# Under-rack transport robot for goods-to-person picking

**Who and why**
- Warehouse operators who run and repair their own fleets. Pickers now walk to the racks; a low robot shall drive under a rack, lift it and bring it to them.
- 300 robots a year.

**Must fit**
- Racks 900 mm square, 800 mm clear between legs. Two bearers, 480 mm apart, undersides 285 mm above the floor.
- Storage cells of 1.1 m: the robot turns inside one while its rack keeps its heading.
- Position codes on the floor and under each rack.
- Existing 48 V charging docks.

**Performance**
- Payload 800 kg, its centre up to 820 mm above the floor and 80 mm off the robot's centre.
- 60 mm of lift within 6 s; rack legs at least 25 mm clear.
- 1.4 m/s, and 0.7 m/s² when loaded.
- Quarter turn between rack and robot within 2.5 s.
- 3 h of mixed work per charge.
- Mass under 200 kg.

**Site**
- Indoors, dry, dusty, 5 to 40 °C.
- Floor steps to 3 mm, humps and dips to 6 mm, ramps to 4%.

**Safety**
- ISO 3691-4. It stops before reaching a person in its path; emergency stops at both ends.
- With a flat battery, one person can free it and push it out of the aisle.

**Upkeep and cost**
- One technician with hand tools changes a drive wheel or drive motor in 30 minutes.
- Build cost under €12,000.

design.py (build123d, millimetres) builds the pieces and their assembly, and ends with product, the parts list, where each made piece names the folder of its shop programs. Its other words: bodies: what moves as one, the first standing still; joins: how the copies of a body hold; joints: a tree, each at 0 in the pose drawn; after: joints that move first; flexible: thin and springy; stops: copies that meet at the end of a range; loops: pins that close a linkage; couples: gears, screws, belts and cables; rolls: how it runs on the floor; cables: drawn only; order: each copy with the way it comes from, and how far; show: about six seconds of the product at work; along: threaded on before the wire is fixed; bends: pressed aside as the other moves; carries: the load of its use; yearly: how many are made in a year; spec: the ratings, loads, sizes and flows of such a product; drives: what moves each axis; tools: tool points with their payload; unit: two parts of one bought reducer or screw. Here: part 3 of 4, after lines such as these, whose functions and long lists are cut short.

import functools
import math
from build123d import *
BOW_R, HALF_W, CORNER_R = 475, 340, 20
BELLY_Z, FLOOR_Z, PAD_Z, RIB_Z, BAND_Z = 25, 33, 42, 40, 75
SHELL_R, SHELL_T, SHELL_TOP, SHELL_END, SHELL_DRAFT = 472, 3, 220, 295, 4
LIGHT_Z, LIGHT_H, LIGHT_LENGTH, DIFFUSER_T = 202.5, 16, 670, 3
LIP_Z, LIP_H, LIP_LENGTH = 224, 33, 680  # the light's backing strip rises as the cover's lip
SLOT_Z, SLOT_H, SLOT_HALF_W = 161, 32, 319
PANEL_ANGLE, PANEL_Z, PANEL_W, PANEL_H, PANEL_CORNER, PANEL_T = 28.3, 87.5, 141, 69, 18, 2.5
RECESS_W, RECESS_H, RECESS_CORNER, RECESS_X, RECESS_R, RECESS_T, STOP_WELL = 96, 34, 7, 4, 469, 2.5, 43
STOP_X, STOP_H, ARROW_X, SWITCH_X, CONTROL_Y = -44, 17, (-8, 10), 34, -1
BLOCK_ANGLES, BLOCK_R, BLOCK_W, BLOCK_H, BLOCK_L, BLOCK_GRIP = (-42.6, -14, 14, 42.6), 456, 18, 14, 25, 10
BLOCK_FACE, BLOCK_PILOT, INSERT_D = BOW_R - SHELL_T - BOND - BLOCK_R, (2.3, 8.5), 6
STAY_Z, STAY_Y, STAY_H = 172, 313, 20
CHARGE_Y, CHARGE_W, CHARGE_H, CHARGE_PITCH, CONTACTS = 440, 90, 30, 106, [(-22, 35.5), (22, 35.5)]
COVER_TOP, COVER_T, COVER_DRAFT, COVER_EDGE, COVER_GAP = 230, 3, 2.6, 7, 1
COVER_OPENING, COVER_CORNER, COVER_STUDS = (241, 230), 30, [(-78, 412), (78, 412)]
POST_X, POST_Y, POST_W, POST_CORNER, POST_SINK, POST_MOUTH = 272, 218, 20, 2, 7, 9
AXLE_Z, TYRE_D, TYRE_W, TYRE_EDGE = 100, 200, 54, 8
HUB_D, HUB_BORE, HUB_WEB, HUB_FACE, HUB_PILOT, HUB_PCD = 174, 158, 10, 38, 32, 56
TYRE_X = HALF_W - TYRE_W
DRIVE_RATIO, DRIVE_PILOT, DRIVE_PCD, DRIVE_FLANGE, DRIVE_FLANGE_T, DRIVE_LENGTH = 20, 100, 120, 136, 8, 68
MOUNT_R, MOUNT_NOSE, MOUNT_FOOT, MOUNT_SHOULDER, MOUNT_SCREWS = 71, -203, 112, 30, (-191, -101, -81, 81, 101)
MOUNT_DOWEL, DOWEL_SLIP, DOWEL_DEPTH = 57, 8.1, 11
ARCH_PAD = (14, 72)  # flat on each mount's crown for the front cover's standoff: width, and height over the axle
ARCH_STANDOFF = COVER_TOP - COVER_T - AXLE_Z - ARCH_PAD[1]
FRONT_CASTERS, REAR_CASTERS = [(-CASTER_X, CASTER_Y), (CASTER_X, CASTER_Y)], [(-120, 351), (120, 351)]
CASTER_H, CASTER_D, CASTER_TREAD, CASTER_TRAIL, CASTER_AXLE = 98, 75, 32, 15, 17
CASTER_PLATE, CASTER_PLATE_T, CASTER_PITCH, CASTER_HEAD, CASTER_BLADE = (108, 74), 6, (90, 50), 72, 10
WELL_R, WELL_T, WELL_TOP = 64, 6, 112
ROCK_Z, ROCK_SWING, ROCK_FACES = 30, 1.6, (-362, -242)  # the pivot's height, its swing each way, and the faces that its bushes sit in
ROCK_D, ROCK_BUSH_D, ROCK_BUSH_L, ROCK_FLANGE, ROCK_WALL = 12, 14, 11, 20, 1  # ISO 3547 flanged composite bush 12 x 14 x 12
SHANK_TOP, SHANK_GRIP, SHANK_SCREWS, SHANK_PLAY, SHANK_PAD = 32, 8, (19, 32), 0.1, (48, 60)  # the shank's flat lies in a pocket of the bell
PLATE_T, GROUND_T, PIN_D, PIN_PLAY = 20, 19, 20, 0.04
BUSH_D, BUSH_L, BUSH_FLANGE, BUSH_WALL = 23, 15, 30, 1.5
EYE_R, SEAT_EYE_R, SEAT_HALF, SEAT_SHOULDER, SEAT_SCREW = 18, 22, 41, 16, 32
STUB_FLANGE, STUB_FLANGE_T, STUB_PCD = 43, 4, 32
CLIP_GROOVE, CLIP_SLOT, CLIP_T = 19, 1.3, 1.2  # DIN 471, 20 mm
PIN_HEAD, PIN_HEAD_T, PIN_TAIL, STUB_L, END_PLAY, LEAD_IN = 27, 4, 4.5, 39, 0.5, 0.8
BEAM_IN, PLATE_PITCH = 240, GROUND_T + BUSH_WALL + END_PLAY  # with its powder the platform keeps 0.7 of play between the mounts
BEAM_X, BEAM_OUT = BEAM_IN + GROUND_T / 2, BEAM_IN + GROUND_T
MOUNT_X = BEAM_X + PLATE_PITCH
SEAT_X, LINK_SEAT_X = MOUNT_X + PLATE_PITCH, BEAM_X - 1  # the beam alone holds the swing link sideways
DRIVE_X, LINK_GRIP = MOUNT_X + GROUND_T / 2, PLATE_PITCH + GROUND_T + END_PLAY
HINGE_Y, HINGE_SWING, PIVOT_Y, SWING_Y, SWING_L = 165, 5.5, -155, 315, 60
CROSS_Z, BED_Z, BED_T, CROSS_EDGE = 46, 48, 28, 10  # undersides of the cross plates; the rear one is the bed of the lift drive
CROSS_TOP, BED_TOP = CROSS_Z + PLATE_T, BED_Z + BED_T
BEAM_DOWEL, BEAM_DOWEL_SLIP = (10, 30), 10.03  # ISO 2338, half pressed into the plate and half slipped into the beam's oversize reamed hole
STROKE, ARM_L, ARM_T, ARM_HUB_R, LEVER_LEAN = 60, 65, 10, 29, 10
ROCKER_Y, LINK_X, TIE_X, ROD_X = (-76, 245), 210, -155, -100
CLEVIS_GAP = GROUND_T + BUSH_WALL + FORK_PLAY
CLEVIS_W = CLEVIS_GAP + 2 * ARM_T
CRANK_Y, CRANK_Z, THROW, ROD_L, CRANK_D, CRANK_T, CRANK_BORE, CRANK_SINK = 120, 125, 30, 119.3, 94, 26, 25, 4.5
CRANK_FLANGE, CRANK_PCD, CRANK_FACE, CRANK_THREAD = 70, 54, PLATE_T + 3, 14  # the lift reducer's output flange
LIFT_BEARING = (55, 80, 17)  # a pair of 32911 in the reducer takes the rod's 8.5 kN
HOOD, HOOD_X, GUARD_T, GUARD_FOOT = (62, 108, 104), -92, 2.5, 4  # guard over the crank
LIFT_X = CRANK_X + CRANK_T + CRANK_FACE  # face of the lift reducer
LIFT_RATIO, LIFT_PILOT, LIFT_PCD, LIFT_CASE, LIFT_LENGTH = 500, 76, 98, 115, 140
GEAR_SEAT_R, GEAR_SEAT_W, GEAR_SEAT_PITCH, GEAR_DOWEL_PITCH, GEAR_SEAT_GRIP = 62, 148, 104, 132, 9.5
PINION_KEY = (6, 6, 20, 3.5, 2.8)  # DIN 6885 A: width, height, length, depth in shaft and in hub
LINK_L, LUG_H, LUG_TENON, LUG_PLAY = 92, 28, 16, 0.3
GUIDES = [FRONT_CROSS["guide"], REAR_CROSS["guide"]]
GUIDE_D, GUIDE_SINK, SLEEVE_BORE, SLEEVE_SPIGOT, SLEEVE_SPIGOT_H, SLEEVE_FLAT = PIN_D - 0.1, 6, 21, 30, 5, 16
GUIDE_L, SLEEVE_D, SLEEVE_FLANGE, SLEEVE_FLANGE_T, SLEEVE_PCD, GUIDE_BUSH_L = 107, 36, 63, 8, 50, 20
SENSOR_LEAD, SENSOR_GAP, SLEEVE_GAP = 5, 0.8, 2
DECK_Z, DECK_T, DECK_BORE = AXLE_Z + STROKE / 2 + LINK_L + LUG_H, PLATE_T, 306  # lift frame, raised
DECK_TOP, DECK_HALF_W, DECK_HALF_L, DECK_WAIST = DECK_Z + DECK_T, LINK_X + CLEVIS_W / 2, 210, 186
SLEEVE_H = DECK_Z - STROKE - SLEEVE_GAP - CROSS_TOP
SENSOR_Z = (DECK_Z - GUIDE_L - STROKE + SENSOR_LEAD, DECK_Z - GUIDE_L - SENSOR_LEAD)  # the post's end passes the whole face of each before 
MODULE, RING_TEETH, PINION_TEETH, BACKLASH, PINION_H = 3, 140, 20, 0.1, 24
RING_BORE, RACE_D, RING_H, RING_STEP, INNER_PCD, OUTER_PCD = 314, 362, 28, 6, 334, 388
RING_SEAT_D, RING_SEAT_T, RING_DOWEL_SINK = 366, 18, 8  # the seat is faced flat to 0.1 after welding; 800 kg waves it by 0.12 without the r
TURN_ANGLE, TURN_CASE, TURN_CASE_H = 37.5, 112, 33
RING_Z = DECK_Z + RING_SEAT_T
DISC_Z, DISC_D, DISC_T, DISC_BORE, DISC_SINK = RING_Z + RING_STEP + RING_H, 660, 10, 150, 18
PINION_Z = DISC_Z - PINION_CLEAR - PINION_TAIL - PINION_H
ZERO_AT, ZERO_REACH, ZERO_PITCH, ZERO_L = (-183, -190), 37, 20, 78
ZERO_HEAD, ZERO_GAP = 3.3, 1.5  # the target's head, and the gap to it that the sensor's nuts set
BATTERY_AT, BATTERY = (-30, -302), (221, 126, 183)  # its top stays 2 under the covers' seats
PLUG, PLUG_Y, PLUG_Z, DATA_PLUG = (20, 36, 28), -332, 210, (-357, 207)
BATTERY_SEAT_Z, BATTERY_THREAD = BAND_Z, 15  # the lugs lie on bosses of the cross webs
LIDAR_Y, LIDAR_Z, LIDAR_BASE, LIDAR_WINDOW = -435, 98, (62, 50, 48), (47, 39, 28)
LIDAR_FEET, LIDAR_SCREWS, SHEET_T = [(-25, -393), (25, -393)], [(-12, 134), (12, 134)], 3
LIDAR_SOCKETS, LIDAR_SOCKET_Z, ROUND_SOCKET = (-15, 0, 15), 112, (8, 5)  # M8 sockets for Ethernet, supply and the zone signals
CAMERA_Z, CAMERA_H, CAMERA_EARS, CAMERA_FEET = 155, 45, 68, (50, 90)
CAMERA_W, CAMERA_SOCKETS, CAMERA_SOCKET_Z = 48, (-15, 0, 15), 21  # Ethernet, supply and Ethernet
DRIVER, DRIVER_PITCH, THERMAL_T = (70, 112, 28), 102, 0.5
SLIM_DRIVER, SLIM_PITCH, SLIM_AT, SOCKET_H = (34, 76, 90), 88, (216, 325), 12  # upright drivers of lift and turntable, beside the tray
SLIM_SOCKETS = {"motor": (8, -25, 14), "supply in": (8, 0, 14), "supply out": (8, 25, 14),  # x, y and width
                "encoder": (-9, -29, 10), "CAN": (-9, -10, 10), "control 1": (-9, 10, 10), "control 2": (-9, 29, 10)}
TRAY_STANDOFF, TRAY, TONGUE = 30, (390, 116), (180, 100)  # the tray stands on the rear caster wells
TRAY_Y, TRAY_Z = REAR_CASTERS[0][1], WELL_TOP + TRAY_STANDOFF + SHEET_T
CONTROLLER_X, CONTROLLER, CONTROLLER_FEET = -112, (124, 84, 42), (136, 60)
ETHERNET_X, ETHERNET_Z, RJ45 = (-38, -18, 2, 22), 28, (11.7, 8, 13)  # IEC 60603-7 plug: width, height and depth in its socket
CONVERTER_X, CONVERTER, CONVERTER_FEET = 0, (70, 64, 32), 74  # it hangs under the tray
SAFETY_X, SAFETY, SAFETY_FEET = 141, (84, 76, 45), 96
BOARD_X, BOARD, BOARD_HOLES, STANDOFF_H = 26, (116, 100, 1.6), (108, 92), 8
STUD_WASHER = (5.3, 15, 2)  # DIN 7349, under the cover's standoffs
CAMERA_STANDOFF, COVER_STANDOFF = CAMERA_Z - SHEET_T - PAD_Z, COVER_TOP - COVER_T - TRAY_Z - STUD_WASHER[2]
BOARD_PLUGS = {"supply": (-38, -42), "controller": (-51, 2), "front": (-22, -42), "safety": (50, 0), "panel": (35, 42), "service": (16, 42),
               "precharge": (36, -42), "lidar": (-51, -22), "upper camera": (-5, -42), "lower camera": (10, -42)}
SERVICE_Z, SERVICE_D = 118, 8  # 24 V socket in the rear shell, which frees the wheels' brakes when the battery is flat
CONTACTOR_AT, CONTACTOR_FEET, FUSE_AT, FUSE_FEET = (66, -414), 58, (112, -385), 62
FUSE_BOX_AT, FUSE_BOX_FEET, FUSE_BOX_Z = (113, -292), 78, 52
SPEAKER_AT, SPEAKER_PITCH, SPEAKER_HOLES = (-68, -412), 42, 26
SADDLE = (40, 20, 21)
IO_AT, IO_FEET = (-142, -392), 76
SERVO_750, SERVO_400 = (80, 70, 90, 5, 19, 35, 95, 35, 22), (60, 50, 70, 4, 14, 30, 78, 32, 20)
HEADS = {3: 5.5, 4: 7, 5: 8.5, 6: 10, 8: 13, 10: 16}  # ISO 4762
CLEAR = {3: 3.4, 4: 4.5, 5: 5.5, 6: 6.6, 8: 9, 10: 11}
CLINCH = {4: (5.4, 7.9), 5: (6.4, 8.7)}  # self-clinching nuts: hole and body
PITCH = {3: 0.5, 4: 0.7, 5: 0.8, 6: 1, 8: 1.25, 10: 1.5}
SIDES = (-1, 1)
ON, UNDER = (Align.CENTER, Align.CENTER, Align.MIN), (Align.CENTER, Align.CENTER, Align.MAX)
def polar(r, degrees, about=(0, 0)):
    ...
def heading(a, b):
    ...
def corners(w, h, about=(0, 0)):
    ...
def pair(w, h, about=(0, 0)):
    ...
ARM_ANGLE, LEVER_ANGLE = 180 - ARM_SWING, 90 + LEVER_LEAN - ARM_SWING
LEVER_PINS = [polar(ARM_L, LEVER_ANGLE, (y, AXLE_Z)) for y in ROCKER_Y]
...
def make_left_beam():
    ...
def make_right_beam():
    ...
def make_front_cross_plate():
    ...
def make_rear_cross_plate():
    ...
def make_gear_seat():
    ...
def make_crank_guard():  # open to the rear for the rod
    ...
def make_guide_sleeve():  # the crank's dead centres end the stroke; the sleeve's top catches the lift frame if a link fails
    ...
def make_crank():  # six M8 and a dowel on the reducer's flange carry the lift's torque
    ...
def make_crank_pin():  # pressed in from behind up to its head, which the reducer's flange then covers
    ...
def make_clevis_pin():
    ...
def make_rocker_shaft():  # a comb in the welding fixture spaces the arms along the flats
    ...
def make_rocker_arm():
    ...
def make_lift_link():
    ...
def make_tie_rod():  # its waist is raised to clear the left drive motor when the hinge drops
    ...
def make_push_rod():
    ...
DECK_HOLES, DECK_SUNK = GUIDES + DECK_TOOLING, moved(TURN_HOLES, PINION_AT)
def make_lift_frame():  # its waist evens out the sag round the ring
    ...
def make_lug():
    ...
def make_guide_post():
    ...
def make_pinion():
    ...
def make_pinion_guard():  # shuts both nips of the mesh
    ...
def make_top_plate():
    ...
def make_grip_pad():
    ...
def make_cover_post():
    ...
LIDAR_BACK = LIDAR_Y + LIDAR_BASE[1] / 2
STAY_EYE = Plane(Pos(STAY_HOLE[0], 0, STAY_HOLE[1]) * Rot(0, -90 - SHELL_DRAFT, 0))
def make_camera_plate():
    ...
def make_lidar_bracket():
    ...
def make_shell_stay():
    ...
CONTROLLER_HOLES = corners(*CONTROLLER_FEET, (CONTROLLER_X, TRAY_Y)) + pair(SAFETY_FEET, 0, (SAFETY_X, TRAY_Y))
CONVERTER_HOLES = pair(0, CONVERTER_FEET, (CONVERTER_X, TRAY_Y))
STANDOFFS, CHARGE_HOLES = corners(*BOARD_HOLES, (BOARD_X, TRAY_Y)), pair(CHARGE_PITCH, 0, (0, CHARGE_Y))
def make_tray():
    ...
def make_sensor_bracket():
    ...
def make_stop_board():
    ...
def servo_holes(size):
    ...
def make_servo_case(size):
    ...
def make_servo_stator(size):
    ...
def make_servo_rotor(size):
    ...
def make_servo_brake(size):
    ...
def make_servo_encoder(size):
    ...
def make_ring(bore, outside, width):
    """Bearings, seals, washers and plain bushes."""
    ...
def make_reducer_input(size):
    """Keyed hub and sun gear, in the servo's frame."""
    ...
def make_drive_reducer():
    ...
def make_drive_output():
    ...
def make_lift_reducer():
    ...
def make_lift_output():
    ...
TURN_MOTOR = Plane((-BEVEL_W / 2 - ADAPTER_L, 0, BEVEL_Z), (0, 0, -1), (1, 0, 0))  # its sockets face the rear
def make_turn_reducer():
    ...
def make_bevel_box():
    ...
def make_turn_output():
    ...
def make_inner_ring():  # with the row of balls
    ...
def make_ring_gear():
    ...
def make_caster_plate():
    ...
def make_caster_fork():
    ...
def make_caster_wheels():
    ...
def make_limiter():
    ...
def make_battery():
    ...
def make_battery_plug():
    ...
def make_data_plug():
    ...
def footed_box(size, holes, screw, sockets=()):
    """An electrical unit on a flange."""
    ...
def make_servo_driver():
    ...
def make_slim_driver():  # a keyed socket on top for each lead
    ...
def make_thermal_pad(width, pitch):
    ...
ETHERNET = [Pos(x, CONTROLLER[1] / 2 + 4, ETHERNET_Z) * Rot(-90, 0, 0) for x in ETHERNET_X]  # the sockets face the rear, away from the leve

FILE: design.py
def make_controller():
    fins = [((2, CONTROLLER[1] - 10, 8), (x, 0, CONTROLLER[2])) for x in range(-54, 55, 12)]
    sockets = [((16, 6, 17), (x, CONTROLLER[1] / 2 + 1, ETHERNET_Z - 7)) for x in ETHERNET_X] + [((6, 40, 12), (CONTROLLER[0] / 2 + 1, 0, 22))]
    aerial = [((14, 8, 8), (-CONTROLLER[0] / 2 - 6, 0, 26)), ((8, 8, 44), (-CONTROLLER[0] / 2 - 13, 0, 26))]
    with BuildPart() as controller:
        add(footed_box(CONTROLLER, corners(*CONTROLLER_FEET), 4, fins + sockets + aerial))
        with Locations(*ETHERNET):
            block((RJ45[0] + 0.2, RJ45[1] + 0.2, RJ45[2]), (0, 0, -RJ45[2]), mode=Mode.SUBTRACT)
            for reach, length in ((2.4, RJ45[2]), (3.2, RJ45[2] - 1.5)):  # way and catch for the latch
                block((4.2, 2 * reach, length), (0, -RJ45[1] / 2, -RJ45[2]), mode=Mode.SUBTRACT)
    return controller.part


def make_ethernet_plug():
    with BuildPart() as plug:
        block(RJ45, (0, 0, -RJ45[2]))
        block((*RJ45[:2], 9))
        with Locations((0, 0, 9)):
            Cone(3.9, 3, 7, align=ON)
        with BuildSketch(Plane.YZ):
            with Locations((-RJ45[1] / 2, 0)):  # latch
                Polygon((0, -12.5), (0, -11), (-1.5, -10), (-1.5, 5), (-2.3, 5), (-2.3, -1.6), (-2.9, -1.6), (-2.3, -4), (-2.3, -11), align=None)
        extrude(amount=2, both=True)
    return plug.part


def make_safety_controller():
    return footed_box(SAFETY, pair(SAFETY_FEET, 0), 4, [((64, 8, 12), (0, s * (SAFETY[1] / 2 + 3), z)) for s in SIDES for z in (10, 27)])


def make_service_socket():  # for a 5.5 x 2.1 barrel plug
    with BuildPart() as socket:
        rounds((10, 0, 2), (SERVICE_D, -8, 0), (6.5, -13, -8))
        rounds((5.7, -7, 2), mode=Mode.SUBTRACT)
        rounds((2, -7, 0))
    return socket.part


def make_converter():
    fins = [((2, CONVERTER[1] - 10, 6), (x, 0, CONVERTER[2])) for x in range(-27, 28, 9)]
    return footed_box(CONVERTER, pair(0, CONVERTER_FEET), 4, fins + [((CONVERTER[0] + 10, 24, 12), (0, 0, 14))])


def make_contactor():
    return footed_box((42, 42, 52), pair(0, CONTACTOR_FEET), 5, [((26, 10, 14), (0, y, 52)) for y in (-12, 12)])


def make_main_fuse():
    return footed_box((26, 46, 24), pair(0, FUSE_FEET), 5, [((12, 12, 12), (0, y, 24)) for y in (-14, 14)])


def make_fuse_box():
    return footed_box((48, 64, 40), pair(0, FUSE_BOX_FEET), 5, [((42, 14, 12), (0, -22, 40)), ((42, 30, 12), (0, 14, 40))])


def make_io_module():
    return footed_box((64, 40, 36), pair(IO_FEET, 0), 5, [((58, 10, 10), (0, y, 36)) for y in (-10, 10)])


def make_cable_saddle():
    with BuildPart() as saddle:
        block((*SADDLE[:2], 2), corner=3)
        with BuildSketch(Plane.XZ):
            with Locations((0, SADDLE[2] / 2)):
                RectangleRounded(SADDLE[0] - 2, SADDLE[2], 3)
                RectangleRounded(SADDLE[0] - 6, SADDLE[2] - 4, 1, mode=Mode.SUBTRACT)
        extrude(amount=2.5, both=True)
    return saddle.part


def make_speaker():
    with BuildPart() as speaker:
        block((SPEAKER_PITCH + 10, SPEAKER_PITCH + 10, SHEET_T), corner=5)
        with Locations((0, 0, SHEET_T)):
            Cone(23, 14, 10, align=ON)
        rounds((30, 13, 24))
        Cone(21, 8, 8, align=ON, mode=Mode.SUBTRACT)
        drill(corners(SPEAKER_PITCH, SPEAKER_PITCH), CLEAR[4], SHEET_T, SHEET_T)
    return speaker.part


def make_charge_block():
    with BuildPart() as body:
        block((CHARGE_W, 50, CHARGE_H), (0, 9, 0), 3)
        fillet(body.edges().group_by(Axis.Z)[-1], 2)
        block((CHARGE_PITCH + 14, 18, SHEET_T), corner=4)
        drill(pair(CHARGE_PITCH, 0), CLEAR[5], SHEET_T, SHEET_T)
        with Locations(*[(*p, CHARGE_H / 2) for p in CONTACTS]):
            add(make_charge_contact(), mode=Mode.SUBTRACT)
    return body.part


def make_charge_contact():
    with BuildPart() as contact:
        Box(28, 3, 18)
        fillet(contact.edges().filter_by(Axis.Y), 3)
        block((8, 20, 8), (0, -10, -4))  # stem and anchor, moulded into the block
        block((16, 3, 14), (0, -20, -7))
    return contact.part


def make_lidar():
    with BuildPart() as lidar:
        block(LIDAR_BASE, corner=6)
        fillet(lidar.edges().group_by(Axis.Z)[-1], 2)
        with Locations((0, 0, LIDAR_BASE[2] - 2)):
            add(make_ring(LIDAR_WINDOW[0], LIDAR_WINDOW[0] + 2.5, 3.5))  # bezel round the window's foot
        with Locations(Plane.ZX.offset(LIDAR_BASE[1] / 2)), Locations(*[(LIDAR_SOCKET_Z - LIDAR_Z, x) for x in LIDAR_SOCKETS]):
            Cylinder(ROUND_SOCKET[0] / 2, ROUND_SOCKET[1], align=ON)
        drill([(z - LIDAR_Z, x) for x, z in LIDAR_SCREWS], 4, LIDAR_BASE[1] / 2, 9, Plane.ZX)
    return lidar.part


def make_lidar_window():
    with BuildPart() as window:
        Cone(LIDAR_WINDOW[0] / 2, LIDAR_WINDOW[1] / 2, LIDAR_WINDOW[2], align=ON)
        fillet(window.edges().sort_by(Axis.Z)[-1], 1.5)
    return window.part


def make_camera():
    with BuildPart() as camera:
        block((CAMERA_W, CAMERA_W, CAMERA_H - 6), corner=4)
        block((CAMERA_EARS + 12, 24, SHEET_T), corner=4)
        rounds((18, 0, CAMERA_H + 1))
        with Locations(Plane.YZ.offset(CAMERA_W / 2)), Locations(*[(y, CAMERA_SOCKET_Z) for y in CAMERA_SOCKETS]):
            Cylinder(ROUND_SOCKET[0] / 2, ROUND_SOCKET[1], align=ON)
        drill(pair(CAMERA_EARS, 0), CLEAR[4], SHEET_T, SHEET_T)
    return camera.part


def make_camera_lamp():
    with BuildPart() as lamp:
        rounds((46, CAMERA_H - 6, CAMERA_H - 1))
        with PolarLocations(16, 6):
            rounds((6, CAMERA_H - 1, CAMERA_H))
        rounds((18, 0, CAMERA_H), mode=Mode.SUBTRACT)
    return lamp.part


def make_sensor(d, length):
    """A threaded proximity sensor, with its face at z = 0."""
    with BuildPart() as sensor:
        rounds((d, -length, 0))
        chamfer(sensor.edges().sort_by(Axis.Z)[-1], 0.6)
    return sensor.part


def make_sensor_lamp():
    with BuildPart() as lamp:
        rounds((10.5, -14, 0))
        fillet(lamp.edges().sort_by(Axis.Z)[0], 2.5)
    return lamp.part


# ---------------------------------------------------------------- panel controls: the face that they seat on is z = 0
def make_stop_body():
    with BuildPart() as body:
        rounds((20, 0, 2.5))
        fillet(body.edges().group_by(Axis.Z)[-1], 1.2)
        rounds((16, -9.5, 0))
        rounds((13.1, -2, 2.5), mode=Mode.SUBTRACT)
    return body.part


def make_stop_head():
    with BuildPart() as head:
        rounds((30, 6, STOP_H))
        fillet(head.edges().group_by(Axis.Z)[-1], 4)
        fillet(head.edges().group_by(Axis.Z)[0], 1.5)
        rounds((13.1, 1.5, 6))
        with BuildSketch(Plane.XY.offset(STOP_H)):  # moulded arrows show the way to turn
            for a in (0, 120, 240):
                SlotArc(CenterArc((0, 0), 8, a, 65), 1.6)
                with Locations(Location((*polar(8, a), 0), (0, 0, a + 30))):
                    RegularPolygon(2.6, 3)
        extrude(amount=-0.6, mode=Mode.SUBTRACT)
    return head.part


def make_stop_contacts():
    with BuildPart() as contacts:
        block((20, 20, 6), (0, 0, -15.5), 2)
        block((17.3, 17.8, 12.5), (0, 0, -28))
        with GridLocations(5, 13.3, 3, 2):
            block((2.8, 0.5, 6), (0, 0, -34))
    return contacts.part


def make_arrow_button():
    with BuildPart() as body:
        rounds((14, 0, 1.5))
        chamfer(body.edges().sort_by(Axis.Z)[-1], 0.8)
        rounds((12, -12, 0), (10, -18, 0))
        rounds((9.6, -2, 1.5), (10.6, -4, -2), mode=Mode.SUBTRACT)
        with GridLocations(5, 0, 2, 1):
            block((0.5, 2.8, 5), (0, 0, -23))
    return body.part


def make_button_cap():
    with BuildPart() as cap:
        rounds((9.6, -2, 1.8), (10.6, -4, -2))
        fillet(cap.edges().sort_by(Axis.Z)[-1], 0.5)
    return cap.part


def make_switch_housing():
    with BuildPart() as housing:
        block((10.5, 15, 1.5), corner=0.8)
        block((8.4, 13.4, 10.5), (0, 0, -10.5))
        with BuildSketch(Plane.YZ):  # barbs behind the panel
            Polygon((-6.7, -7), (6.7, -7), (7.3, -RECESS_T - 0.15), (-7.3, -RECESS_T - 0.15), align=None)
        extrude(amount=2.5, both=True)
        with GridLocations(0, 5, 1, 2):
            block((2.8, 0.5, 6), (0, 0, -16.5))
    return housing.part


def make_switch_rocker():
    with BuildPart() as rocker:
        with BuildSketch(Plane.YZ):
            Polygon((-5.5, 1.5), (5.5, 1.5), (5.2, 4.8), (0, 3), (-5.5, 2.6), align=None)
        extrude(amount=3.5, both=True)
    return rocker.part


def make_release_button():  # it springs back, and its cap lies below the panel's face
    with BuildPart() as button:
        add(make_switch_housing())
        block((7, 11, 2), (0, 0, 1.5), 1)
    return button.part


# ---------------------------------------------------------------- standard parts
def hexagon(flats, low, high, mode=Mode.ADD):
    with BuildSketch(Plane.XY.offset(low)) as outline:
        RegularPolygon(flats / 2, 6, major_radius=False)
    extrude(outline.sketch, high - low, mode=mode)


@functools.cache
def make_cap_screw(d, length):  # ISO 4762
    with BuildPart() as screw:
        rounds((HEADS[d], 0, d), (d, -length, 0))
        chamfer([screw.edges().sort_by(Axis.Z)[k] for k in (0, -1)], d / 10)
        hexagon({3: 2.5, 8: 6, 10: 8}.get(d, d - 1), 0.45 * d, d, Mode.SUBTRACT)
    return screw.part


def make_dome_screw(d, length, head, high, key):  # ISO 7380 and pan heads
    with BuildPart() as screw:
        rounds((head, 0, high), (d, -length, 0))
        fillet(screw.edges().sort_by(Axis.Z)[-1], min(0.85 * high, (head - 1.3 * key) / 2))
        hexagon(key, 0.4 * high, high, Mode.SUBTRACT)
    return screw.part


def make_sunk_screw(d, length):  # ISO 10642
    with BuildPart() as screw:
        Cone(d / 2, 1.12 * d, 0.62 * d, align=UNDER)
        rounds((d, -length, 0))
        hexagon(5, -3.5, 0, Mode.SUBTRACT)
    return screw.part


def make_nut(d, flats, high):
    with BuildPart() as nut:
        hexagon(flats, 0, high)
        rounds((d, 0, high), mode=Mode.SUBTRACT)
    return nut.part


def make_clinch_nut(d):
    with BuildPart() as nut:
        rounds((CLINCH[d][0], -0.9, 0), (CLINCH[d][1], 0, 2))
        rounds((d, -0.9, 2), mode=Mode.SUBTRACT)
    return nut.part


def make_standoff(d, flats, high):
    with BuildPart() as standoff:
        hexagon(flats, 0, high)
        rounds((d, -2 * d, 0))
        drill([(0, 0)], d, high, 2.2 * d)
    return standoff.part


def make_dowel(d, length):  # ISO 2338
    with BuildPart() as dowel:
        rounds((d, 0, length))
        chamfer(dowel.edges().filter_by(GeomType.CIRCLE), LEAD_IN)
    return dowel.part


def make_flanged_bush(bore=PIN_D, length=BUSH_L, flange=BUSH_FLANGE, wall=BUSH_WALL):
    with BuildPart() as bush:
        rounds((flange, 0, wall), (bore + 2 * wall, -length, 0))
        chamfer(bush.edges().sort_by(Axis.Z)[0], 0.4)
        rounds((bore, -length, wall), mode=Mode.SUBTRACT)
    return bush.part


def make_circlip():  # DIN 471, 20 x 1.2
    with BuildPart() as ring:
        with BuildSketch():
            with Locations((0, 0.5)):
                Circle(CLIP_GROOVE / 2 + 2.1)
            with Locations((0, -CLIP_GROOVE / 2 - 1)):
                RectangleRounded(12, 5.5, 1.5)
                Rectangle(4, 8, mode=Mode.SUBTRACT)
            Circle(CLIP_GROOVE / 2, mode=Mode.SUBTRACT)
            with Locations(*pair(8, 0, (0, -11))):
                Circle(1, mode=Mode.SUBTRACT)
        extrude(amount=CLIP_T)
    return ring.part


def make_key(key):  # DIN 6885 A
    with BuildPart() as bar:
        with BuildSketch():
            SlotOverall(key[2], key[0])
        extrude(amount=key[1])
    return bar.part


def make_insert():  # heat-set, M5 x 10
    with BuildPart() as insert:
        rounds((INSERT_D, -10, 0))
        rounds((5, -10, 0), mode=Mode.SUBTRACT)
    return insert.part


# ---------------------------------------------------------------- places
def facing(s, x, y, z, turn=0):
    """For a piece whose z points along s times x, with its y up."""
    return Plane((x, y, z), (0, s, 0), (s, 0, 0)).location * Rot(0, 0, turn)


def at(points, z, within=(Location(),), turn=Location()):
    """Those points at height z, in each of the given places."""
    return [place * Pos(*p, z) * turn for place in within for p in points]


def copies(piece, places):
    return [place * piece for place in places]


def in_seat(shaft, key, z):
    return Plane((key[3] - shaft / 2, 0, z), (0, 0, 1), (-1, 0, 0)).location


FLIP, MIDDLE, ENDS = Rot(180, 0, 0), [(0, 0)], [Location(), Rot(0, 0, 180)]
DRIVES = [facing(s, s * DRIVE_X, 0, AXLE_Z) for s in SIDES]
WHEELS = [facing(s, s * TYRE_X, 0, AXLE_Z) for s in SIDES]
LIFT = facing(-1, LIFT_X, CRANK_Y, CRANK_Z)
CRANK = LIFT * Rot(0, 0, 180 - CRANK_ANGLE)
TURN = Pos(*PINION_AT, DECK_Z)
PINION = Pos(*PINION_AT, PINION_Z) * Rot(0, 0, TURN_ANGLE - 90 + 180 / PINION_TEETH)
SERVOS = at(MIDDLE, -DRIVE_LENGTH, DRIVES) + [LIFT * Pos(0, 0, -LIFT_LENGTH)]
TURN_SERVO = TURN * TURN_MOTOR.location
PIVOTS = [(MOUNT_X, BEAM_X, PIVOT_Y, AXLE_Z), (SEAT_X, MOUNT_X, HINGE_Y, AXLE_Z), (MOUNT_X, LINK_SEAT_X, SWING_Y, AXLE_Z), (MOUNT_X, BEAM_X, SWING_Y, AXLE_Z + SWING_L)]  # pin's plate, bush's plate, axis
STUBS, PIVOT_BUSHES = ([facing(s, s * (pivot[k] + GROUND_T / 2), *pivot[2:]) for pivot in PIVOTS for s in SIDES] for k in (0, 1))
FORKS = [(x, y, a) for y in ROCKER_Y for x, a in ((-LINK_X, ARM_ANGLE), (TIE_X, LEVER_ANGLE), (ROD_X, LEVER_ANGLE), (LINK_X, ARM_ANGLE)) if x != ROD_X or y > 0]
ARMS = [facing(1, x + s * (CLEVIS_GAP + ARM_T) / 2, y, AXLE_Z, a) * Rot(180 * (a > FLAT_ANGLE), 0, 0) for x, y, a in FORKS for s in SIDES]
CLEVISES = [(s, s * LINK_X, y, z + up) for up in (0, LINK_L) for s, y, z in LINKS] + [(-1, TIE_X, *p) for p in LEVER_PINS] + [(1, ROD_X, *LEVER_PINS[1])]
CLEVIS_PINS = [facing(-s, x + s * CLEVIS_W / 2, y, z) for s, x, y, z in CLEVISES]
CIRCLIPS = (at(MIDDLE, CLEVIS_W + END_PLAY, CLEVIS_PINS) + [CRANK * Pos(THROW, 0, CRANK_FACE + CRANK_T + CLEVIS_GAP), PINION * Pos(0, 0, PINION_H)]
            + at(MIDDLE, -LINK_GRIP - CLIP_SLOT, STUBS[6:]))
SHORT_DOWELS = (at(DOWELS, PAD_Z - DOWEL_DEPTH) + at(RING_DOWELS, RING_Z - RING_DOWEL_SINK) + at(GEAR_DOWELS, BED_TOP - DOWEL_DEPTH)
                + at(CRANK_DOWEL, CRANK_FACE - DOWEL_DEPTH, [CRANK]))
PANELS = {s: [end * Rot(0, 0, s * PANEL_ANGLE) * Pos(0, -BOW_R, PANEL_Z) * Rot(90, 0, 0) for end in ENDS] for s in SIDES}
CONTROLS = at([(0, CONTROL_Y)], RECESS_R - BOW_R, PANELS[-1])
STOPS, ARROWS, SWITCHES = at([(STOP_X, 0)], 1, CONTROLS), at([(x, 0) for x in ARROW_X], 0, CONTROLS), at([(SWITCH_X, 0)], 0, CONTROLS)
SHELL_BLOCKS = [Pos(*p, BAND_Z) * Rot(0, 0, heading((0, 0), p)) for p in BLOCKS]
STAYS = [Plane((0, 0, STAY_Z), (s, 0, 0), (0, e, 0)).location for e in SIDES for s in SIDES]
STAY_NUTS = [stay * STAY_EYE.offset(SHEET_T / 2).location for stay in STAYS]
SADDLES = at([(-35, -186), (150, -186)], CROSS_TOP) + [Pos(-157, 135, BED_TOP), Pos(148, CRANK_Y, CRANK_Z + SERVO_750[0] / 2)]
SERVICE = Pos(0, SHELL_R, SERVICE_Z) * Rot(-90, 0, 0)
ZERO_TOP, SENSOR_X = DISC_Z - ZERO_HEAD - ZERO_GAP, GUIDES[0][0] + GUIDE_D / 2 + SENSOR_GAP

if __name__ == "__main__":
    assembly = Compound(children=[
        make_main_frame(),  # Main frame-1
        make_sub_frame(),  # Sub frame-1
        make_front_axle(),  # Front axle-1
        *copies(make_flanged_bush(ROCK_D, ROCK_BUSH_L, ROCK_FLANGE, ROCK_WALL), [Pos(0, y, ROCK_Z) * Rot(-90 * e, 0, 0) for e, y in zip(SIDES, ROCK_FACES)]),  # Axle bush
        *copies(make_axle_pin(), [Plane((0, y, ROCK_Z), (e, 0, 0), (0, -e, 0)).location for e, y in SHANKS]),  # Axle pin
        *copies(make_cap_screw(5, 16), at(SHANK_HOLES, SHANK_TOP - SHANK_GRIP, turn=FLIP)),  # Axle screw
        *copies(make_caster_plate(), at(CASTERS, 0)),  # Caster plate
        *copies(make_caster_fork(), at(CASTERS, 0)),  # Caster fork
        *copies(make_caster_wheels(), [facing(1, x, y + CASTER_TRAIL, CASTER_D / 2) for x, y in CASTERS]),  # Caster wheels
        *copies(make_cap_screw(8, 20), at(corners(*CASTER_PITCH), CASTER_H - CASTER_PLATE_T, at(CASTERS, 0), FLIP)),  # Caster screw
        *copies(make_pin_seat(), [facing(1, *p, AXLE_Z) for p in SEATS[:2]]),  # Pin seat
        *copies(make_link_seat(), [facing(1, *p, AXLE_Z) for p in SEATS[2:]]),  # Link seat
        *copies(make_cap_screw(8, 30), at(pair(0, 2 * SEAT_SCREW), SEAT_SHOULDER, at(SEATS, PAD_Z))),  # Seat screw
        *copies(make_swing_link(), [facing(1, s * MOUNT_X, SWING_Y, AXLE_Z) for s in SIDES]),  # Swing link
        *copies(make_stub_pin(), STUBS[:6]),  # Stub pin
        *copies(make_link_pin(), STUBS[6:]),  # Link pin
        *copies(make_cap_screw(5, 16), at(pair(STUB_PCD, 0), STUB_FLANGE_T, STUBS)),  # Stub screw
        *copies(make_flanged_bush(), PIVOT_BUSHES),  # Pivot bush
        *copies(make_limiter(), at(BUFFERS, PAD_Z)),  # Hinge limiter
        *copies(make_dowel(8, 20), SHORT_DOWELS),  # Dowel

        *copies(make_drive_mount(), [facing(1, s * MOUNT_X, 0, AXLE_Z) for s in SIDES]),  # Drive mount
        *copies(make_cap_screw(10, 45), at(MOUNT_HOLES, PAD_Z + MOUNT_SHOULDER)),  # Mount screw
        *copies(make_drive_reducer(), DRIVES),  # Drive reducer
        *copies(make_drive_output(), DRIVES),  # Drive reducer output
        *copies(make_reducer_input(SERVO_750), SERVOS[:2]),  # Drive reducer sun
        *copies(make_ring(60.06, 90, 13.5), [place * Pos(0, 0, z) for place in DRIVES for z in (3, 17.3)]),  # Wheel bearing
        *copies(make_ring(70, 90, 6.5), at(MIDDLE, 31.5, DRIVES)),  # Wheel seal
        *copies(make_cap_screw(8, 25), at(DRIVE_HOLES, DRIVE_FLANGE_T, DRIVES)),  # Drive screw
        *copies(make_wheel_hub(), WHEELS),  # Wheel hub
        *copies(make_tyre(), WHEELS),  # Tyre
        *copies(make_cap_screw(5, 20), at(HUB_HOLES, HUB_FACE + HUB_WEB, WHEELS)),  # Wheel screw

        *copies(make_servo_case(SERVO_750), SERVOS),  # Servo case
        *copies(make_servo_stator(SERVO_750), SERVOS),  # Servo stator
        *copies(make_servo_rotor(SERVO_750), SERVOS),  # Servo rotor
        *copies(make_servo_brake(SERVO_750), SERVOS),  # Servo brake
        *copies(make_servo_encoder(SERVO_750), SERVOS),  # Servo encoder
        *copies(make_ring(SERVO_750[4] + 0.04, SERVO_750[0] / 2, 10.9), [place * Pos(0, 0, z) for place in SERVOS for z in (-10.9, -SERVO_750[6])]),  # Servo bearing
        *copies(make_cap_screw(5, 16), at(servo_holes(SERVO_750), -8, SERVOS, FLIP)),  # Servo screw

        facing(1, -BEAM_X, 0, 0) * make_left_beam(),  # Left beam-1
        facing(1, BEAM_X, 0, 0) * make_right_beam(),  # Right beam-1
        Pos(0, 0, CROSS_Z) * make_front_cross_plate(),  # Front cross plate-1
        Pos(0, 0, BED_Z) * make_rear_cross_plate(),  # Rear cross plate-1
        *copies(make_cap_screw(8, 30), [facing(s, s * (BEAM_OUT - 8.5), *p) for s in SIDES for p in BEAM_SCREWS]),  # Beam screw
        *copies(make_dowel(*BEAM_DOWEL), [facing(s, s * (BEAM_IN - BEAM_DOWEL[1] / 2), *p) for s in SIDES for p in BEAM_DOWELS]),  # Beam dowel
        *copies(make_guide_sleeve(), at(GUIDES, CROSS_TOP)),  # Guide sleeve
        *copies(make_ring(PIN_D, BUSH_D, GUIDE_BUSH_L), [Pos(*p, CROSS_TOP + SLEEVE_H - 1 - k * GUIDE_BUSH_L) for p in GUIDES for k in (2, 1)]),  # Guide bush
        *copies(make_cap_screw(6, 20), at(SLEEVE_HOLES, SLEEVE_FLANGE_T, at(GUIDES, CROSS_TOP))),  # Sleeve screw
        *copies(make_sensor(8, 35), [facing(-1, SENSOR_X, GUIDES[0][1], z) for z in SENSOR_Z]),  # Lift sensor
        *copies(make_nut(8, 13, 4), [facing(1, GUIDES[0][0] + SLEEVE_FLAT, GUIDES[0][1], z) for z in SENSOR_Z]),  # Lift sensor nut
        LIFT * Pos(0, 0, PLATE_T / 2) * make_gear_seat(),  # Gear seat-1
        *copies(make_cap_screw(10, 25), at(LIFT_HOLES, GEAR_SEAT_GRIP, [LIFT]) + at(GEAR_SEAT_HOLES, BED_TOP - GEAR_SEAT_GRIP, turn=FLIP)),  # Gear seat screw
        LIFT * make_lift_reducer(),  # Lift reducer-1
        CRANK * make_lift_output(),  # Lift reducer output-1
        SERVOS[2] * make_reducer_input(SERVO_750),  # Lift reducer sun-1
        *copies(make_ring(LIFT_BEARING[0] + 0.06, *LIFT_BEARING[1:]), [LIFT * Pos(0, 0, -k * (LIFT_BEARING[2] + 1)) for k in (1, 2)]),  # Lift bearing
        CRANK * Pos(0, 0, CRANK_FACE) * make_crank(),  # Crank-1
        *copies(make_cap_screw(8, 30), at(CRANK_HOLES, CRANK_FACE + CRANK_T - 8.5, [CRANK])),  # Crank screw
        CRANK * Pos(THROW, 0, CRANK_FACE + CRANK_T) * make_crank_pin(),  # Crank pin-1
        Pos(HOOD_X, CRANK_Y, BED_TOP) * make_crank_guard(),  # Crank guard-1
        *copies(make_rocker_shaft(), [facing(1, 0, y, AXLE_Z, FLAT_ANGLE) for y in ROCKER_Y]),  # Rocker shaft
        *copies(make_flanged_bush(), [facing(-s, s * BEAM_IN, y, AXLE_Z) for s in SIDES for y in ROCKER_Y]),  # Rocker bush
        *copies(make_rocker_arm(), ARMS),  # Rocker arm
        *copies(make_lift_link(), [facing(1, s * LINK_X - BUSH_WALL / 2, y, z, 90) for s, y, z in LINKS]),  # Lift link
        facing(1, TIE_X - BUSH_WALL / 2, *LEVER_PINS[0]) * make_tie_rod(),  # Tie rod-1
        facing(1, ROD_X - BUSH_WALL / 2, *CRANK_PIN, heading(CRANK_PIN, LEVER_PINS[1])) * make_push_rod(),  # Push rod-1
        *copies(make_flanged_bush(), [facing(1, x + (GROUND_T - BUSH_WALL) / 2, y, z) for _, x, y, z in CLEVISES + [(1, ROD_X, *CRANK_PIN)]]),  # Link bush

        *copies(make_clevis_pin(), CLEVIS_PINS),  # Clevis pin
        *copies(make_circlip(), CIRCLIPS),  # Circlip

        Pos(0, 0, DECK_Z) * make_lift_frame(),  # Lift frame-1
        *copies(make_lug(), [facing(1, *p, DECK_Z - LUG_H) for p in LUGS]),  # Lug
        *copies(make_guide_post(), at(GUIDES, DECK_Z)),  # Guide post
        *copies(make_cap_screw(8, 25), at(GUIDES, DECK_TOP)),  # Guide screw
        TURN * make_turn_reducer(),  # Turn reducer-1
        TURN * make_bevel_box(),  # Turn bevel box-1
        PINION * Pos(0, 0, DECK_Z - PINION_Z) * make_turn_output(),  # Turn reducer output-1
        TURN_SERVO * make_reducer_input(SERVO_400),  # Turn reducer input-1
        *copies(make_cap_screw(6, 25), at(DECK_SUNK, DECK_TOP - 6.5)),  # Turn reducer screw
        TURN_SERVO * make_servo_case(SERVO_400),  # Turn servo case-1
        TURN_SERVO * make_servo_stator(SERVO_400),  # Turn servo stator-1
        TURN_SERVO * make_servo_rotor(SERVO_400),  # Turn servo rotor-1
        TURN_SERVO * make_servo_brake(SERVO_400),  # Turn servo brake-1
        TURN_SERVO * make_servo_encoder(SERVO_400),  # Turn servo encoder-1
        *copies(make_ring(SERVO_400[4] + 0.04, SERVO_400[0] / 2, 10.9), [TURN_SERVO * Pos(0, 0, z) for z in (-10.9, -SERVO_400[6])]),  # Turn servo bearing
        *copies(make_cap_screw(4, 16), at(servo_holes(SERVO_400), -8, [TURN_SERVO], FLIP)),  # Turn servo screw
        PINION * in_seat(PIN_D, PINION_KEY, PINION_H / 2) * make_key(PINION_KEY),  # Pinion key-1
        PINION * make_pinion(),  # Pinion-1
        Pos(*PINION_AT, DECK_TOP) * Rot(0, 0, TURN_ANGLE - 90) * make_pinion_guard(),  # Pinion guard-1
        *copies(make_cap_screw(4, 12), at(HOOD_SCREWS, BED_TOP + GUARD_FOOT) + at(SHROUD_HOLES, DECK_TOP + GUARD_FOOT)),  # Guard screw
        Pos(0, 0, RING_Z) * make_inner_ring(),  # Slewing inner ring-1
        Pos(0, 0, RING_Z + RING_STEP) * make_ring_gear(),  # Slewing ring gear-1
        *copies(make_cap_screw(8, 30), at(INNER_HOLES, RING_Z + RING_H - 8.5)),  # Ring screw
        Pos(0, 0, DISC_Z) * make_top_plate(),  # Top plate-1
        *copies(make_sunk_screw(8, 30), at(OUTER_HOLES, DISC_Z + DISC_T)),  # Top plate screw
        *copies(make_grip_pad(), [Pos(0, 0, DISC_Z + DISC_T) * Rot(0, 0, 45 + 90 * k) for k in range(4)]),  # Grip pad
        Pos(*ZERO_AT, DISC_Z) * FLIP * make_dome_screw(6, 8, 10.5, ZERO_HEAD, 4),  # Zero target-1
        Pos(*ZERO_AT, DECK_TOP) * make_sensor_bracket(),  # Sensor bracket-1
        *copies(make_cap_screw(5, 12), at(ZERO_SCREWS, DECK_TOP + SHEET_T)),  # Sensor bracket screw
        Pos(*ZERO_AT, ZERO_TOP) * make_sensor(12, ZERO_L),  # Zero sensor-1
        Pos(*ZERO_AT, ZERO_TOP - ZERO_L) * make_sensor_lamp(),  # Zero sensor plug-1
        *copies(make_nut(12, 18, 6), [Pos(*ZERO_AT, DECK_TOP + z) for z in (-6, SHEET_T)]),  # Sensor nut

        Pos(*BATTERY_AT, PAD_Z) * make_battery(),  # Battery-1
        *copies(make_battery_plug(), at(pair(BATTERY[0] + PLUG[0], 0, (BATTERY_AT[0], PLUG_Y)), PLUG_Z)),  # Battery plug
        facing(1, BATTERY_AT[0] + BATTERY[0] / 2, *DATA_PLUG) * make_data_plug(),  # Battery data plug-1
        *copies(make_cap_screw(6, 16), at(BATTERY_HOLES, BATTERY_SEAT_Z + SHEET_T)),  # Battery screw
        *copies(make_thermal_pad(DRIVER[0], DRIVER_PITCH), at(FRONT_CASTERS, WELL_TOP)),  # Thermal pad
        *copies(make_servo_driver(), at(FRONT_CASTERS, WELL_TOP + THERMAL_T)),  # Servo driver
        *copies(make_thermal_pad(SLIM_DRIVER[0], SLIM_PITCH), at(SLIM_DRIVERS, PAD_Z)),  # Slim thermal pad
        *copies(make_slim_driver(), at(SLIM_DRIVERS, PAD_Z + THERMAL_T)),  # Slim driver
        *copies(make_cap_screw(4, 12), at(MIDDLE, THERMAL_T + SHEET_T, at(DRIVER_HOLES, WELL_TOP) + at(SLIM_HOLES, PAD_Z))),  # Driver screw
        Pos(*CONTACTOR_AT, PAD_Z) * make_contactor(),  # Contactor-1
        Pos(*FUSE_AT, PAD_Z) * make_main_fuse(),  # Main fuse-1
        Pos(*FUSE_BOX_AT, FUSE_BOX_Z) * make_fuse_box(),  # Fuse box-1
        Pos(*IO_AT, PAD_Z) * make_io_module(),  # IO module-1
        *copies(make_cap_screw(5, 12), at(corners(*CAMERA_FEET), CAMERA_Z) + at(FUSE_BOX_HOLES, FUSE_BOX_Z + SHEET_T) + at(SWITCHGEAR_HOLES + LIDAR_FEET, PAD_Z + SHEET_T) + at(TRAY_HOLES, TRAY_Z)),  # Foot screw
        Pos(*SPEAKER_AT, PAD_Z) * make_speaker(),  # Speaker-1
        *copies(make_cap_screw(4, 10), at(SPEAKER_FEET, PAD_Z + SHEET_T)),  # Speaker screw
        Rot(0, 0, 90) * make_lidar_bracket(),  # Lidar bracket-1
        Pos(0, LIDAR_Y, LIDAR_Z) * make_lidar(),  # Lidar-1
        Pos(0, LIDAR_Y, LIDAR_Z + LIDAR_BASE[2]) * make_lidar_window(),  # Lidar window-1
        *copies(make_cap_screw(4, 10), [Pos(x, LIDAR_BACK + SHEET_T, z) * Rot(-90, 0, 0) for x, z in LIDAR_SCREWS]),  # Lidar screw
        *copies(make_standoff(5, 8, CAMERA_STANDOFF), at(corners(*CAMERA_FEET), PAD_Z)),  # Camera standoff
        Pos(0, 0, CAMERA_Z - SHEET_T) * make_camera_plate(),  # Camera plate-1
        *copies(make_camera(), [Pos(0, 0, CAMERA_Z), Pos(0, 0, CAMERA_Z - SHEET_T) * FLIP]),  # Camera
        *copies(make_camera_lamp(), [Pos(0, 0, CAMERA_Z), Pos(0, 0, CAMERA_Z - SHEET_T) * FLIP]),  # Camera lamp
        *copies(make_cap_screw(4, 16), at(pair(CAMERA_EARS, 0), CAMERA_Z + SHEET_T)),  # Camera screw
        *copies(make_nut(4, 7, 3.2), at(pair(CAMERA_EARS, 0), CAMERA_Z - 2 * SHEET_T, turn=FLIP)),  # Camera nut
        *copies(make_standoff(5, 8, TRAY_STANDOFF), at(TRAY_HOLES, WELL_TOP)),  # Tray standoff
        Pos(0, 0, TRAY_Z - SHEET_T) * make_tray(),  # Tray-1
        *copies(make_clinch_nut(4), at(CONTROLLER_HOLES, TRAY_Z - SHEET_T, turn=FLIP) + at(CONVERTER_HOLES, TRAY_Z)),  # Tray nut
        *copies(make_clinch_nut(5), at(CHARGE_HOLES + COVER_STUDS, TRAY_Z - SHEET_T, turn=FLIP)),  # Tongue nut
        Pos(CONTROLLER_X, TRAY_Y, TRAY_Z) * make_controller(),  # Controller-1
        *copies(make_ethernet_plug(), [Pos(CONTROLLER_X, TRAY_Y, TRAY_Z) * socket for socket in ETHERNET[2:]]),  # Ethernet plug
        Pos(SAFETY_X, TRAY_Y, TRAY_Z) * make_safety_controller(),  # Safety controller-1
        Pos(CONVERTER_X, TRAY_Y, TRAY_Z - SHEET_T) * FLIP * make_converter(),  # Converter-1
        *copies(make_cap_screw(4, 10), at(CONTROLLER_HOLES, TRAY_Z + SHEET_T) + at(CONVERTER_HOLES, TRAY_Z - 2 * SHEET_T, turn=FLIP)),  # Tray screw
        *copies(make_standoff(3, 5.5, STANDOFF_H), at(STANDOFFS, TRAY_Z)),  # Board standoff
        Pos(BOARD_X, TRAY_Y, TRAY_Z + STANDOFF_H) * make_stop_board(),  # Stop board-1
        *copies(make_cap_screw(3, 6), at(STANDOFFS, TRAY_Z + STANDOFF_H + BOARD[2])),  # Board screw
        Pos(0, CHARGE_Y, TRAY_Z) * make_charge_block(),  # Charge block-1
        *copies(make_charge_contact(), at(moved(CONTACTS, (0, CHARGE_Y)), TRAY_Z + CHARGE_H / 2)),  # Charge contact
        *copies(make_cap_screw(5, 10), at(CHARGE_HOLES, TRAY_Z + SHEET_T)),  # Charge screw
        *copies(make_cable_saddle(), SADDLES),  # Cable saddle

        make_front_shell(),  # Front shell-1
        ENDS[1] * make_rear_shell(),  # Rear shell-1
        SERVICE * make_service_socket(),  # Service socket-1
        SERVICE * Pos(0, 0, -SHELL_T - 0.05) * FLIP * make_nut(SERVICE_D, 13, 4),  # Service socket nut-1
        *copies(make_slot_liner(), [Pos(0, 0, SLOT_Z) * Rot(0, a, 0) for a in (180, 0)]),  # Slot liner
        *copies(make_light_backing(), at(MIDDLE, LIP_Z - LIP_H / 2, ENDS)),  # Light backing
        *copies(make_led_tape(), at(MIDDLE, LIGHT_Z, ENDS)),  # LED tape
        *copies(make_light_diffuser(), at(MIDDLE, LIGHT_Z, ENDS)),  # Light diffuser
        *copies(make_control_panel(), PANELS[-1]),  # Control panel
        *copies(make_number_panel(), PANELS[1]),  # Number panel
        *copies(make_ring(16.2, 42, 1), at(MIDDLE, -1, STOPS)),  # Stop ring
        *copies(make_stop_body(), STOPS),  # Stop button body
        *copies(make_stop_head(), STOPS),  # Stop button head
        *copies(make_nut(16, 19, 4), at(MIDDLE, -5 - RECESS_T, STOPS)),  # Stop button nut
        *copies(make_stop_contacts(), STOPS),  # Stop button contacts
        *copies(make_arrow_button(), ARROWS),  # Arrow button
        *copies(make_button_cap(), ARROWS),  # Arrow button cap
        *copies(make_nut(12, 14, 3), at(MIDDLE, -3 - RECESS_T, ARROWS, Rot(0, 0, 30))),  # Arrow button nut
        SWITCHES[0] * make_switch_housing(),  # Switch housing-1
        SWITCHES[0] * make_switch_rocker(),  # Switch rocker-1
        SWITCHES[1] * make_release_button(),  # Release button-1
        *copies(make_shell_block(), [SHELL_BLOCKS[k] for k in (1, 2, 5, 6)]),  # Shell block
        *copies(make_corner_block(), [SHELL_BLOCKS[k] for k in (0, 3, 4, 7)]),  # Corner block
        *copies(make_insert(), at(BLOCKS, BAND_Z, turn=FLIP)),  # Insert
        *copies(make_dome_screw(2.9, 9.5, 5.5, 2.4, 2), [end * plane.location for end in ENDS for plane in shell_screws()[2:]]),  # Corner screw
        *copies(make_cap_screw(5, 20), at(BLOCKS, BAND_Z - BLOCK_GRIP, turn=FLIP)),  # Shell screw
        *copies(make_safety_edge(), at(MIDDLE, BELLY_Z, ENDS)),  # Safety edge
        *copies(make_cover_post(), at(POSTS, PAD_Z, turn=Rot(0, 0, 90))),  # Cover post
        *copies(make_cap_screw(6, 20), at(POSTS, BELLY_Z + POST_SINK, turn=FLIP)),  # Post screw
        *copies(make_shell_stay(), STAYS),  # Shell stay
        *copies(make_clinch_nut(4), STAY_NUTS),  # Stay nut
        *copies(make_cap_screw(4, 12), [Pos(s * POST_X, e * (POST_Y + POST_W / 2 + SHEET_T), STAY_Z) * Rot(-90 * e, 0, 0) for e in SIDES for s in SIDES]),  # Stay screw
        *copies(make_cap_screw(4, 10), [end * plane.location for end in ENDS for plane in shell_screws()[:2]]),  # Flank screw
        *copies(make_ring(*STUD_WASHER), at(COVER_STUDS, TRAY_Z)),  # Standoff washer
        *copies(make_standoff(5, 8, COVER_STANDOFF), at(COVER_STUDS, TRAY_Z + STUD_WASHER[2])),  # Cover standoff
        make_upper_cover(),  # Upper cover-1
        *copies(make_standoff(5, 8, ARCH_STANDOFF), at(ARCH_STUDS, AXLE_Z + ARCH_PAD[1])),  # Arch standoff
        make_front_cover(),  # Front cover-1
        *copies(make_dome_screw(5, 12, 9.5, 2.75, 3), at(POSTS[2:] + COVER_STUDS + POSTS[:2] + ARCH_STUDS, COVER_TOP)),  # Cover screw
    ])


# ---------------------------------------------------------------- the product
def named(pieces, *numbers):
    """Copies' names: each of the pieces, parted by commas, with each number."""
    return [f"{piece}-{k}" for piece in pieces.split(", ") for k in numbers or [1]]


def run(piece, first, last):
    return named(piece, *range(first, last + 1))


def batch(piece, size, *numbers):
    """Those batches of a piece that is used so many at a time."""
    return [name for k in numbers for name in run(piece, size * (k - 1) + 1, size * k)]


def made(pieces, material, finish):
    return {name: {"folder": name.lower().replace(" ", "_"), "material": material, "finish": finish} for name in pieces.split(", ")}


def unit(sold_as, *parts):
    """The pieces of one bought unit: name, material, finish, grams, and its threads if it has any."""
    return {part[0]: {"bought": sold_as, **dict(zip(("material", "finish", "grams", "threads"), part[1:]))} for part in parts}


def threads(points, d, start, end, male=False, pitch=None):
    return [{"male": male, "d": d, "pitch": pitch or PITCH[d], "from": [*p, start], "to": [*p, end]} for p in points]


def servo_unit(name, sold_as, grams):
    looks = [("case", "aluminium", "black paint"), ("stator", "copper", "copper"), ("rotor", "steel", "steel"), ("brake", "steel", "black paint"), ("encoder", "pa6", "black plastic"), ("bearing", "steel", "steel")]
    return unit(sold_as, *[(f"{name} {part}", material, finish, g) for (part, material, finish), g in zip(looks, grams)])


def put(names, way=None, travel=0):
    return {"put": [names] if isinstance(names, str) else names, **({"from": list(way), "travel": travel} if way else {})}


def put_by(names, *path):
    return {**put(names), "path": path}


def group(name, *steps):
    return {"group": name, "steps": steps}


def joined(how, names, others):
    """Each of the copies with its partner, or all with one."""
    return [[a, b, how] for a, b in zip(names, [others] * len(names) if isinstance(others, str) else others)]


def hinge(name, on, point, axis=(1, 0, 0), moves=None, **more):
    return {"name": name, "type": "hinge", "on": on, "moves": moves or name, "at": list(point), "axis": list(axis), **more}


def cable(d, colour, *way):
    """A lead in arcs through points; a body's name holds for the points after it."""
    body, stations = None, []
    for item in way:
        if isinstance(item, str):
            body = item
        else:
            stations.append((body, Vector(item)))
    legs = [b - a for (_, a), (_, b) in zip(stations, stations[1:])]
    ways = [(a / a.dot(a) + b / b.dot(b)).normalized() for a, b in zip(legs, legs[1:])]
    first, last = (legs[k] * (2 * ways[k].dot(legs[k]) / legs[k].dot(legs[k])) - ways[k] for k in (0, -1))
    return {"d": d, "finish": f"{colour} rubber", "through": [[body, list(p), list(way)] for (body, p), way in zip(stations, [first, *ways, last])]}


def plug(name, aside=0):
    """The mouth of one of the stop board's sockets."""
    x, y = BOARD_PLUGS[name]
    return BOARD_X + x + aside, TRAY_Y + y, TRAY_Z + STANDOFF_H + 10


def socket(driver, name):
    """The mouth of a socket on the turntable's or the lift's driver."""
    (x, y), = moved([SLIM_SOCKETS[name][:2]], SLIM_DRIVERS[("turn", "lift").index(driver)])
    return x, y, PAD_Z + THERMAL_T + SLIM_DRIVER[2] + SOCKET_H


def lidar_socket(k):
    return LIDAR_SOCKETS[k], LIDAR_BACK + ROUND_SOCKET[1], LIDAR_SOCKET_Z


def camera_socket(up, k):
    return CAMERA_W / 2 + ROUND_SOCKET[1], CAMERA_SOCKETS[k], CAMERA_Z - SHEET_T / 2 + up * (SHEET_T / 2 + CAMERA_SOCKET_Z)


def lane(line, aside, up):
    """One lead's place in a bundle that follows that line."""
    points = [Vector(p) for p in line]
    ways = [(b - a).normalized() for a, b in zip(points[:1] + points, points[1:] + points[-1:])]
    sides = [way.cross(Vector(0, 0, 1)).normalized() for way in ways]
    return [p + side * aside + side.cross(way) * up for p, way, side in zip(points, ways, sides)]


def terminal(place, deep):
    """The back of a panel control."""
    return (place * Pos(0, 0, -deep)).position


# The two bundles across the platform, from front to rear, each through two saddles
RIGHT_RUN = [(150, -204, 76), (150, -180, 76), (151, -155, 79), (153, -126, 98), (156, -92, 134), (158, -48, 154), (158, 6, 159), (153, 58, 171), (148, 100, 175), (149, 140, 175),
             (156, 190, 174), (155, 226, 171)]
LEFT_RUN = [(-36, -200, 77), (-35, -176, 77), (-42, -142, 88), (-62, -104, 122), (-88, -52, 149), (-103, 2, 160), (-124, 46, 145), (-143, 77, 110), (-156, 110, 89), (-155, 146, 87),
            (-135, 185, 79), (-94, 218, 61), (-56, 240, 62)]


UP, DOWN, LEFT, RIGHT, FRONT, REAR = (0, 0, 1), (0, 0, -1), (-1, 0, 0), (1, 0, 0), (0, -1, 0), (0, 1, 0)
HANDS = [(1, -1, "left"), (2, 1, "right")]
SHELL_BLACK, PAYLOAD = "#191c1f", 800
LEVEL = {"chassis hinge": 0}  # on a flat floor
SERVO_PARTS = "Servo case, Servo stator, Servo brake, Servo encoder"
TURN_SERVO_PARTS = named("Turn servo case, Turn servo stator, Turn servo brake, Turn servo encoder") + run("Turn servo bearing", 1, 2)
TRAY_PARTS = (named("Tray, Controller, Safety controller, Converter, Stop board, Charge block") + run("Tray screw, Tray nut", 1, 8) + run("Tray standoff, Board standoff, Board screw, Tongue nut", 1, 4)
              + run("Charge contact, Charge screw, Standoff washer, Cover standoff, Ethernet plug", 1, 2))
REAR_SHELL_PARTS = (named("Rear shell, Service socket, Service socket nut, Release button") + batch("Insert, Shell screw", 4, 2) + batch("Arrow button, Arrow button cap, Arrow button nut, Shell block, Corner block, Corner screw, Flank screw", 2, 2)
                    + named("Light backing, LED tape, Light diffuser, Control panel, Number panel, Safety edge", 2)
                    + named("Stop ring, Stop button body, Stop button head, Stop button nut, Stop button contacts", 2))


def servo(k):
    return named(SERVO_PARTS + ", Servo rotor", k) + batch("Servo bearing", 2, k)


def caster_steps(*numbers):
    return [*[put(named("Caster plate, Caster fork, Caster wheels", k), DOWN, 100) for k in numbers], put(batch("Caster screw", 4, *numbers), DOWN, 110)]


def stub_steps(first):
    pins = run("Stub pin", 1, 6) + run("Link pin", 1, 2)
    return [step for k, s in enumerate(SIDES, first) for step in (put(pins[k - 1], (s, 0, 0), 120), put(batch("Stub screw", 2, k), (s, 0, 0), 90))]


def mount_steps(k, s, hand):
    return [group(f"{hand} mount", put(f"Drive mount-{k}"), put(f"Pivot bush-{2 + k}", (s, 0, 0), 30)), put(f"@{hand} mount", UP, 160)]


def drive_steps(k, s, hand):
    """Gearmotor and wheel go in from the side of the finished chassis, as they do in service."""
    return [group(f"{hand} gearmotor", put(named("Drive reducer, Drive reducer output, Drive reducer sun, Wheel seal", k) + batch("Wheel bearing", 2, k)),
                  put(servo(k), (-s, 0, 0), 45), put(batch("Servo screw", 4, k), (-s, 0, 0), 170)),
            put(f"@{hand} gearmotor", (s, 0, 0), 300), put(batch("Drive screw", 8, k), (s, 0, 0), 90),
            group(f"{hand} wheel", put(f"Wheel hub-{k}"), {**put(f"Tyre-{k}"), "in_place": "poured"}),  # the tread is cured onto its hub
            put(f"@{hand} wheel", (s, 0, 0), 70), put(batch("Wheel screw", 8, k), (s, 0, 0), 40)]


def rocker_group(name, k, first, last):
    return group(name, put(f"Rocker shaft-{k}"), *[put(f"Rocker arm-{i}", LEFT, 200) for i in range(last - 2, first - 1, -1)], *[put(f"Rocker arm-{i}", RIGHT, 90) for i in (last - 1, last)])


def pin_steps(*numbers):
    sides = [(k, CLEVISES[k - 1][0]) for k in numbers]
    return [step for k, s in sides for step in (put(f"Clevis pin-{k}", (s, 0, 0), 52), put_by(f"Circlip-{k}", [-5 * s, 0, 0], [0, 40, 0]))]


def shell_steps(k, e, name):
    out, back = (0, e, 0), (0, -e, 0)
    face, behind = Plane(PANELS[-1][k - 1]).z_dir, -Plane(PANELS[-1][k - 1]).z_dir
    return [group(f"{name} controls", put(f"Control panel-{k}"), put(f"Stop ring-{k}", face, 20), put(named("Stop button body, Stop button head", k), face, 30),
                  put(f"Stop button nut-{k}", behind, 20), put(f"Stop button contacts-{k}", behind, 20),
                  *[put(named("Arrow button, Arrow button cap", i), face, 50) for i in (2 * k - 1, 2 * k)], put(batch("Arrow button nut", 2, k), behind, 40),
                  put(named("Switch housing, Switch rocker" if e < 0 else "Release button"), face, 45)),
            group(f"{name} shell", put(f"{name.title()} shell-1"), *[put(run("Slot liner", 1, 2), back, 190)] * (e < 0), put(f"Light backing-{k}", back, 190),
                  put(f"LED tape-{k}", out, 140), put(f"Light diffuser-{k}", out, 140), put(batch("Shell block, Corner block", 2, k), DOWN, 25), put(batch("Insert", 4, k), DOWN, 20),
                  *[put(f"Corner screw-{2 * k - 1 + i}", Plane(ENDS[k - 1] * plane.location).z_dir, 30) for i, plane in enumerate(shell_screws()[2:])],
                  *[put("Service socket-1", out, 30), put("Service socket nut-1", back, 190)] * (e > 0),
                  put(f"@{name} controls", face, 80), put(f"Number panel-{k}", Plane(PANELS[1][k - 1]).z_dir, 60)),
            put(f"@{name} shell", out, 220), put(batch("Shell screw", 4, k), DOWN, 100),
            *[put(f"Flank screw-{2 * k - 1 + i}", Plane(ENDS[k - 1] * plane.location).z_dir, 30) for i, plane in enumerate(shell_screws()[:2])],
            put(f"Safety edge-{k}", out, 240)]


product = {
    "name": "Rack-lifting robot",
    "yearly": 300,
    "pieces": {
        **made("Main frame, Sub frame, Front axle", "aluminium A356", "aluminium"),  # temper T6 to ASTM B26
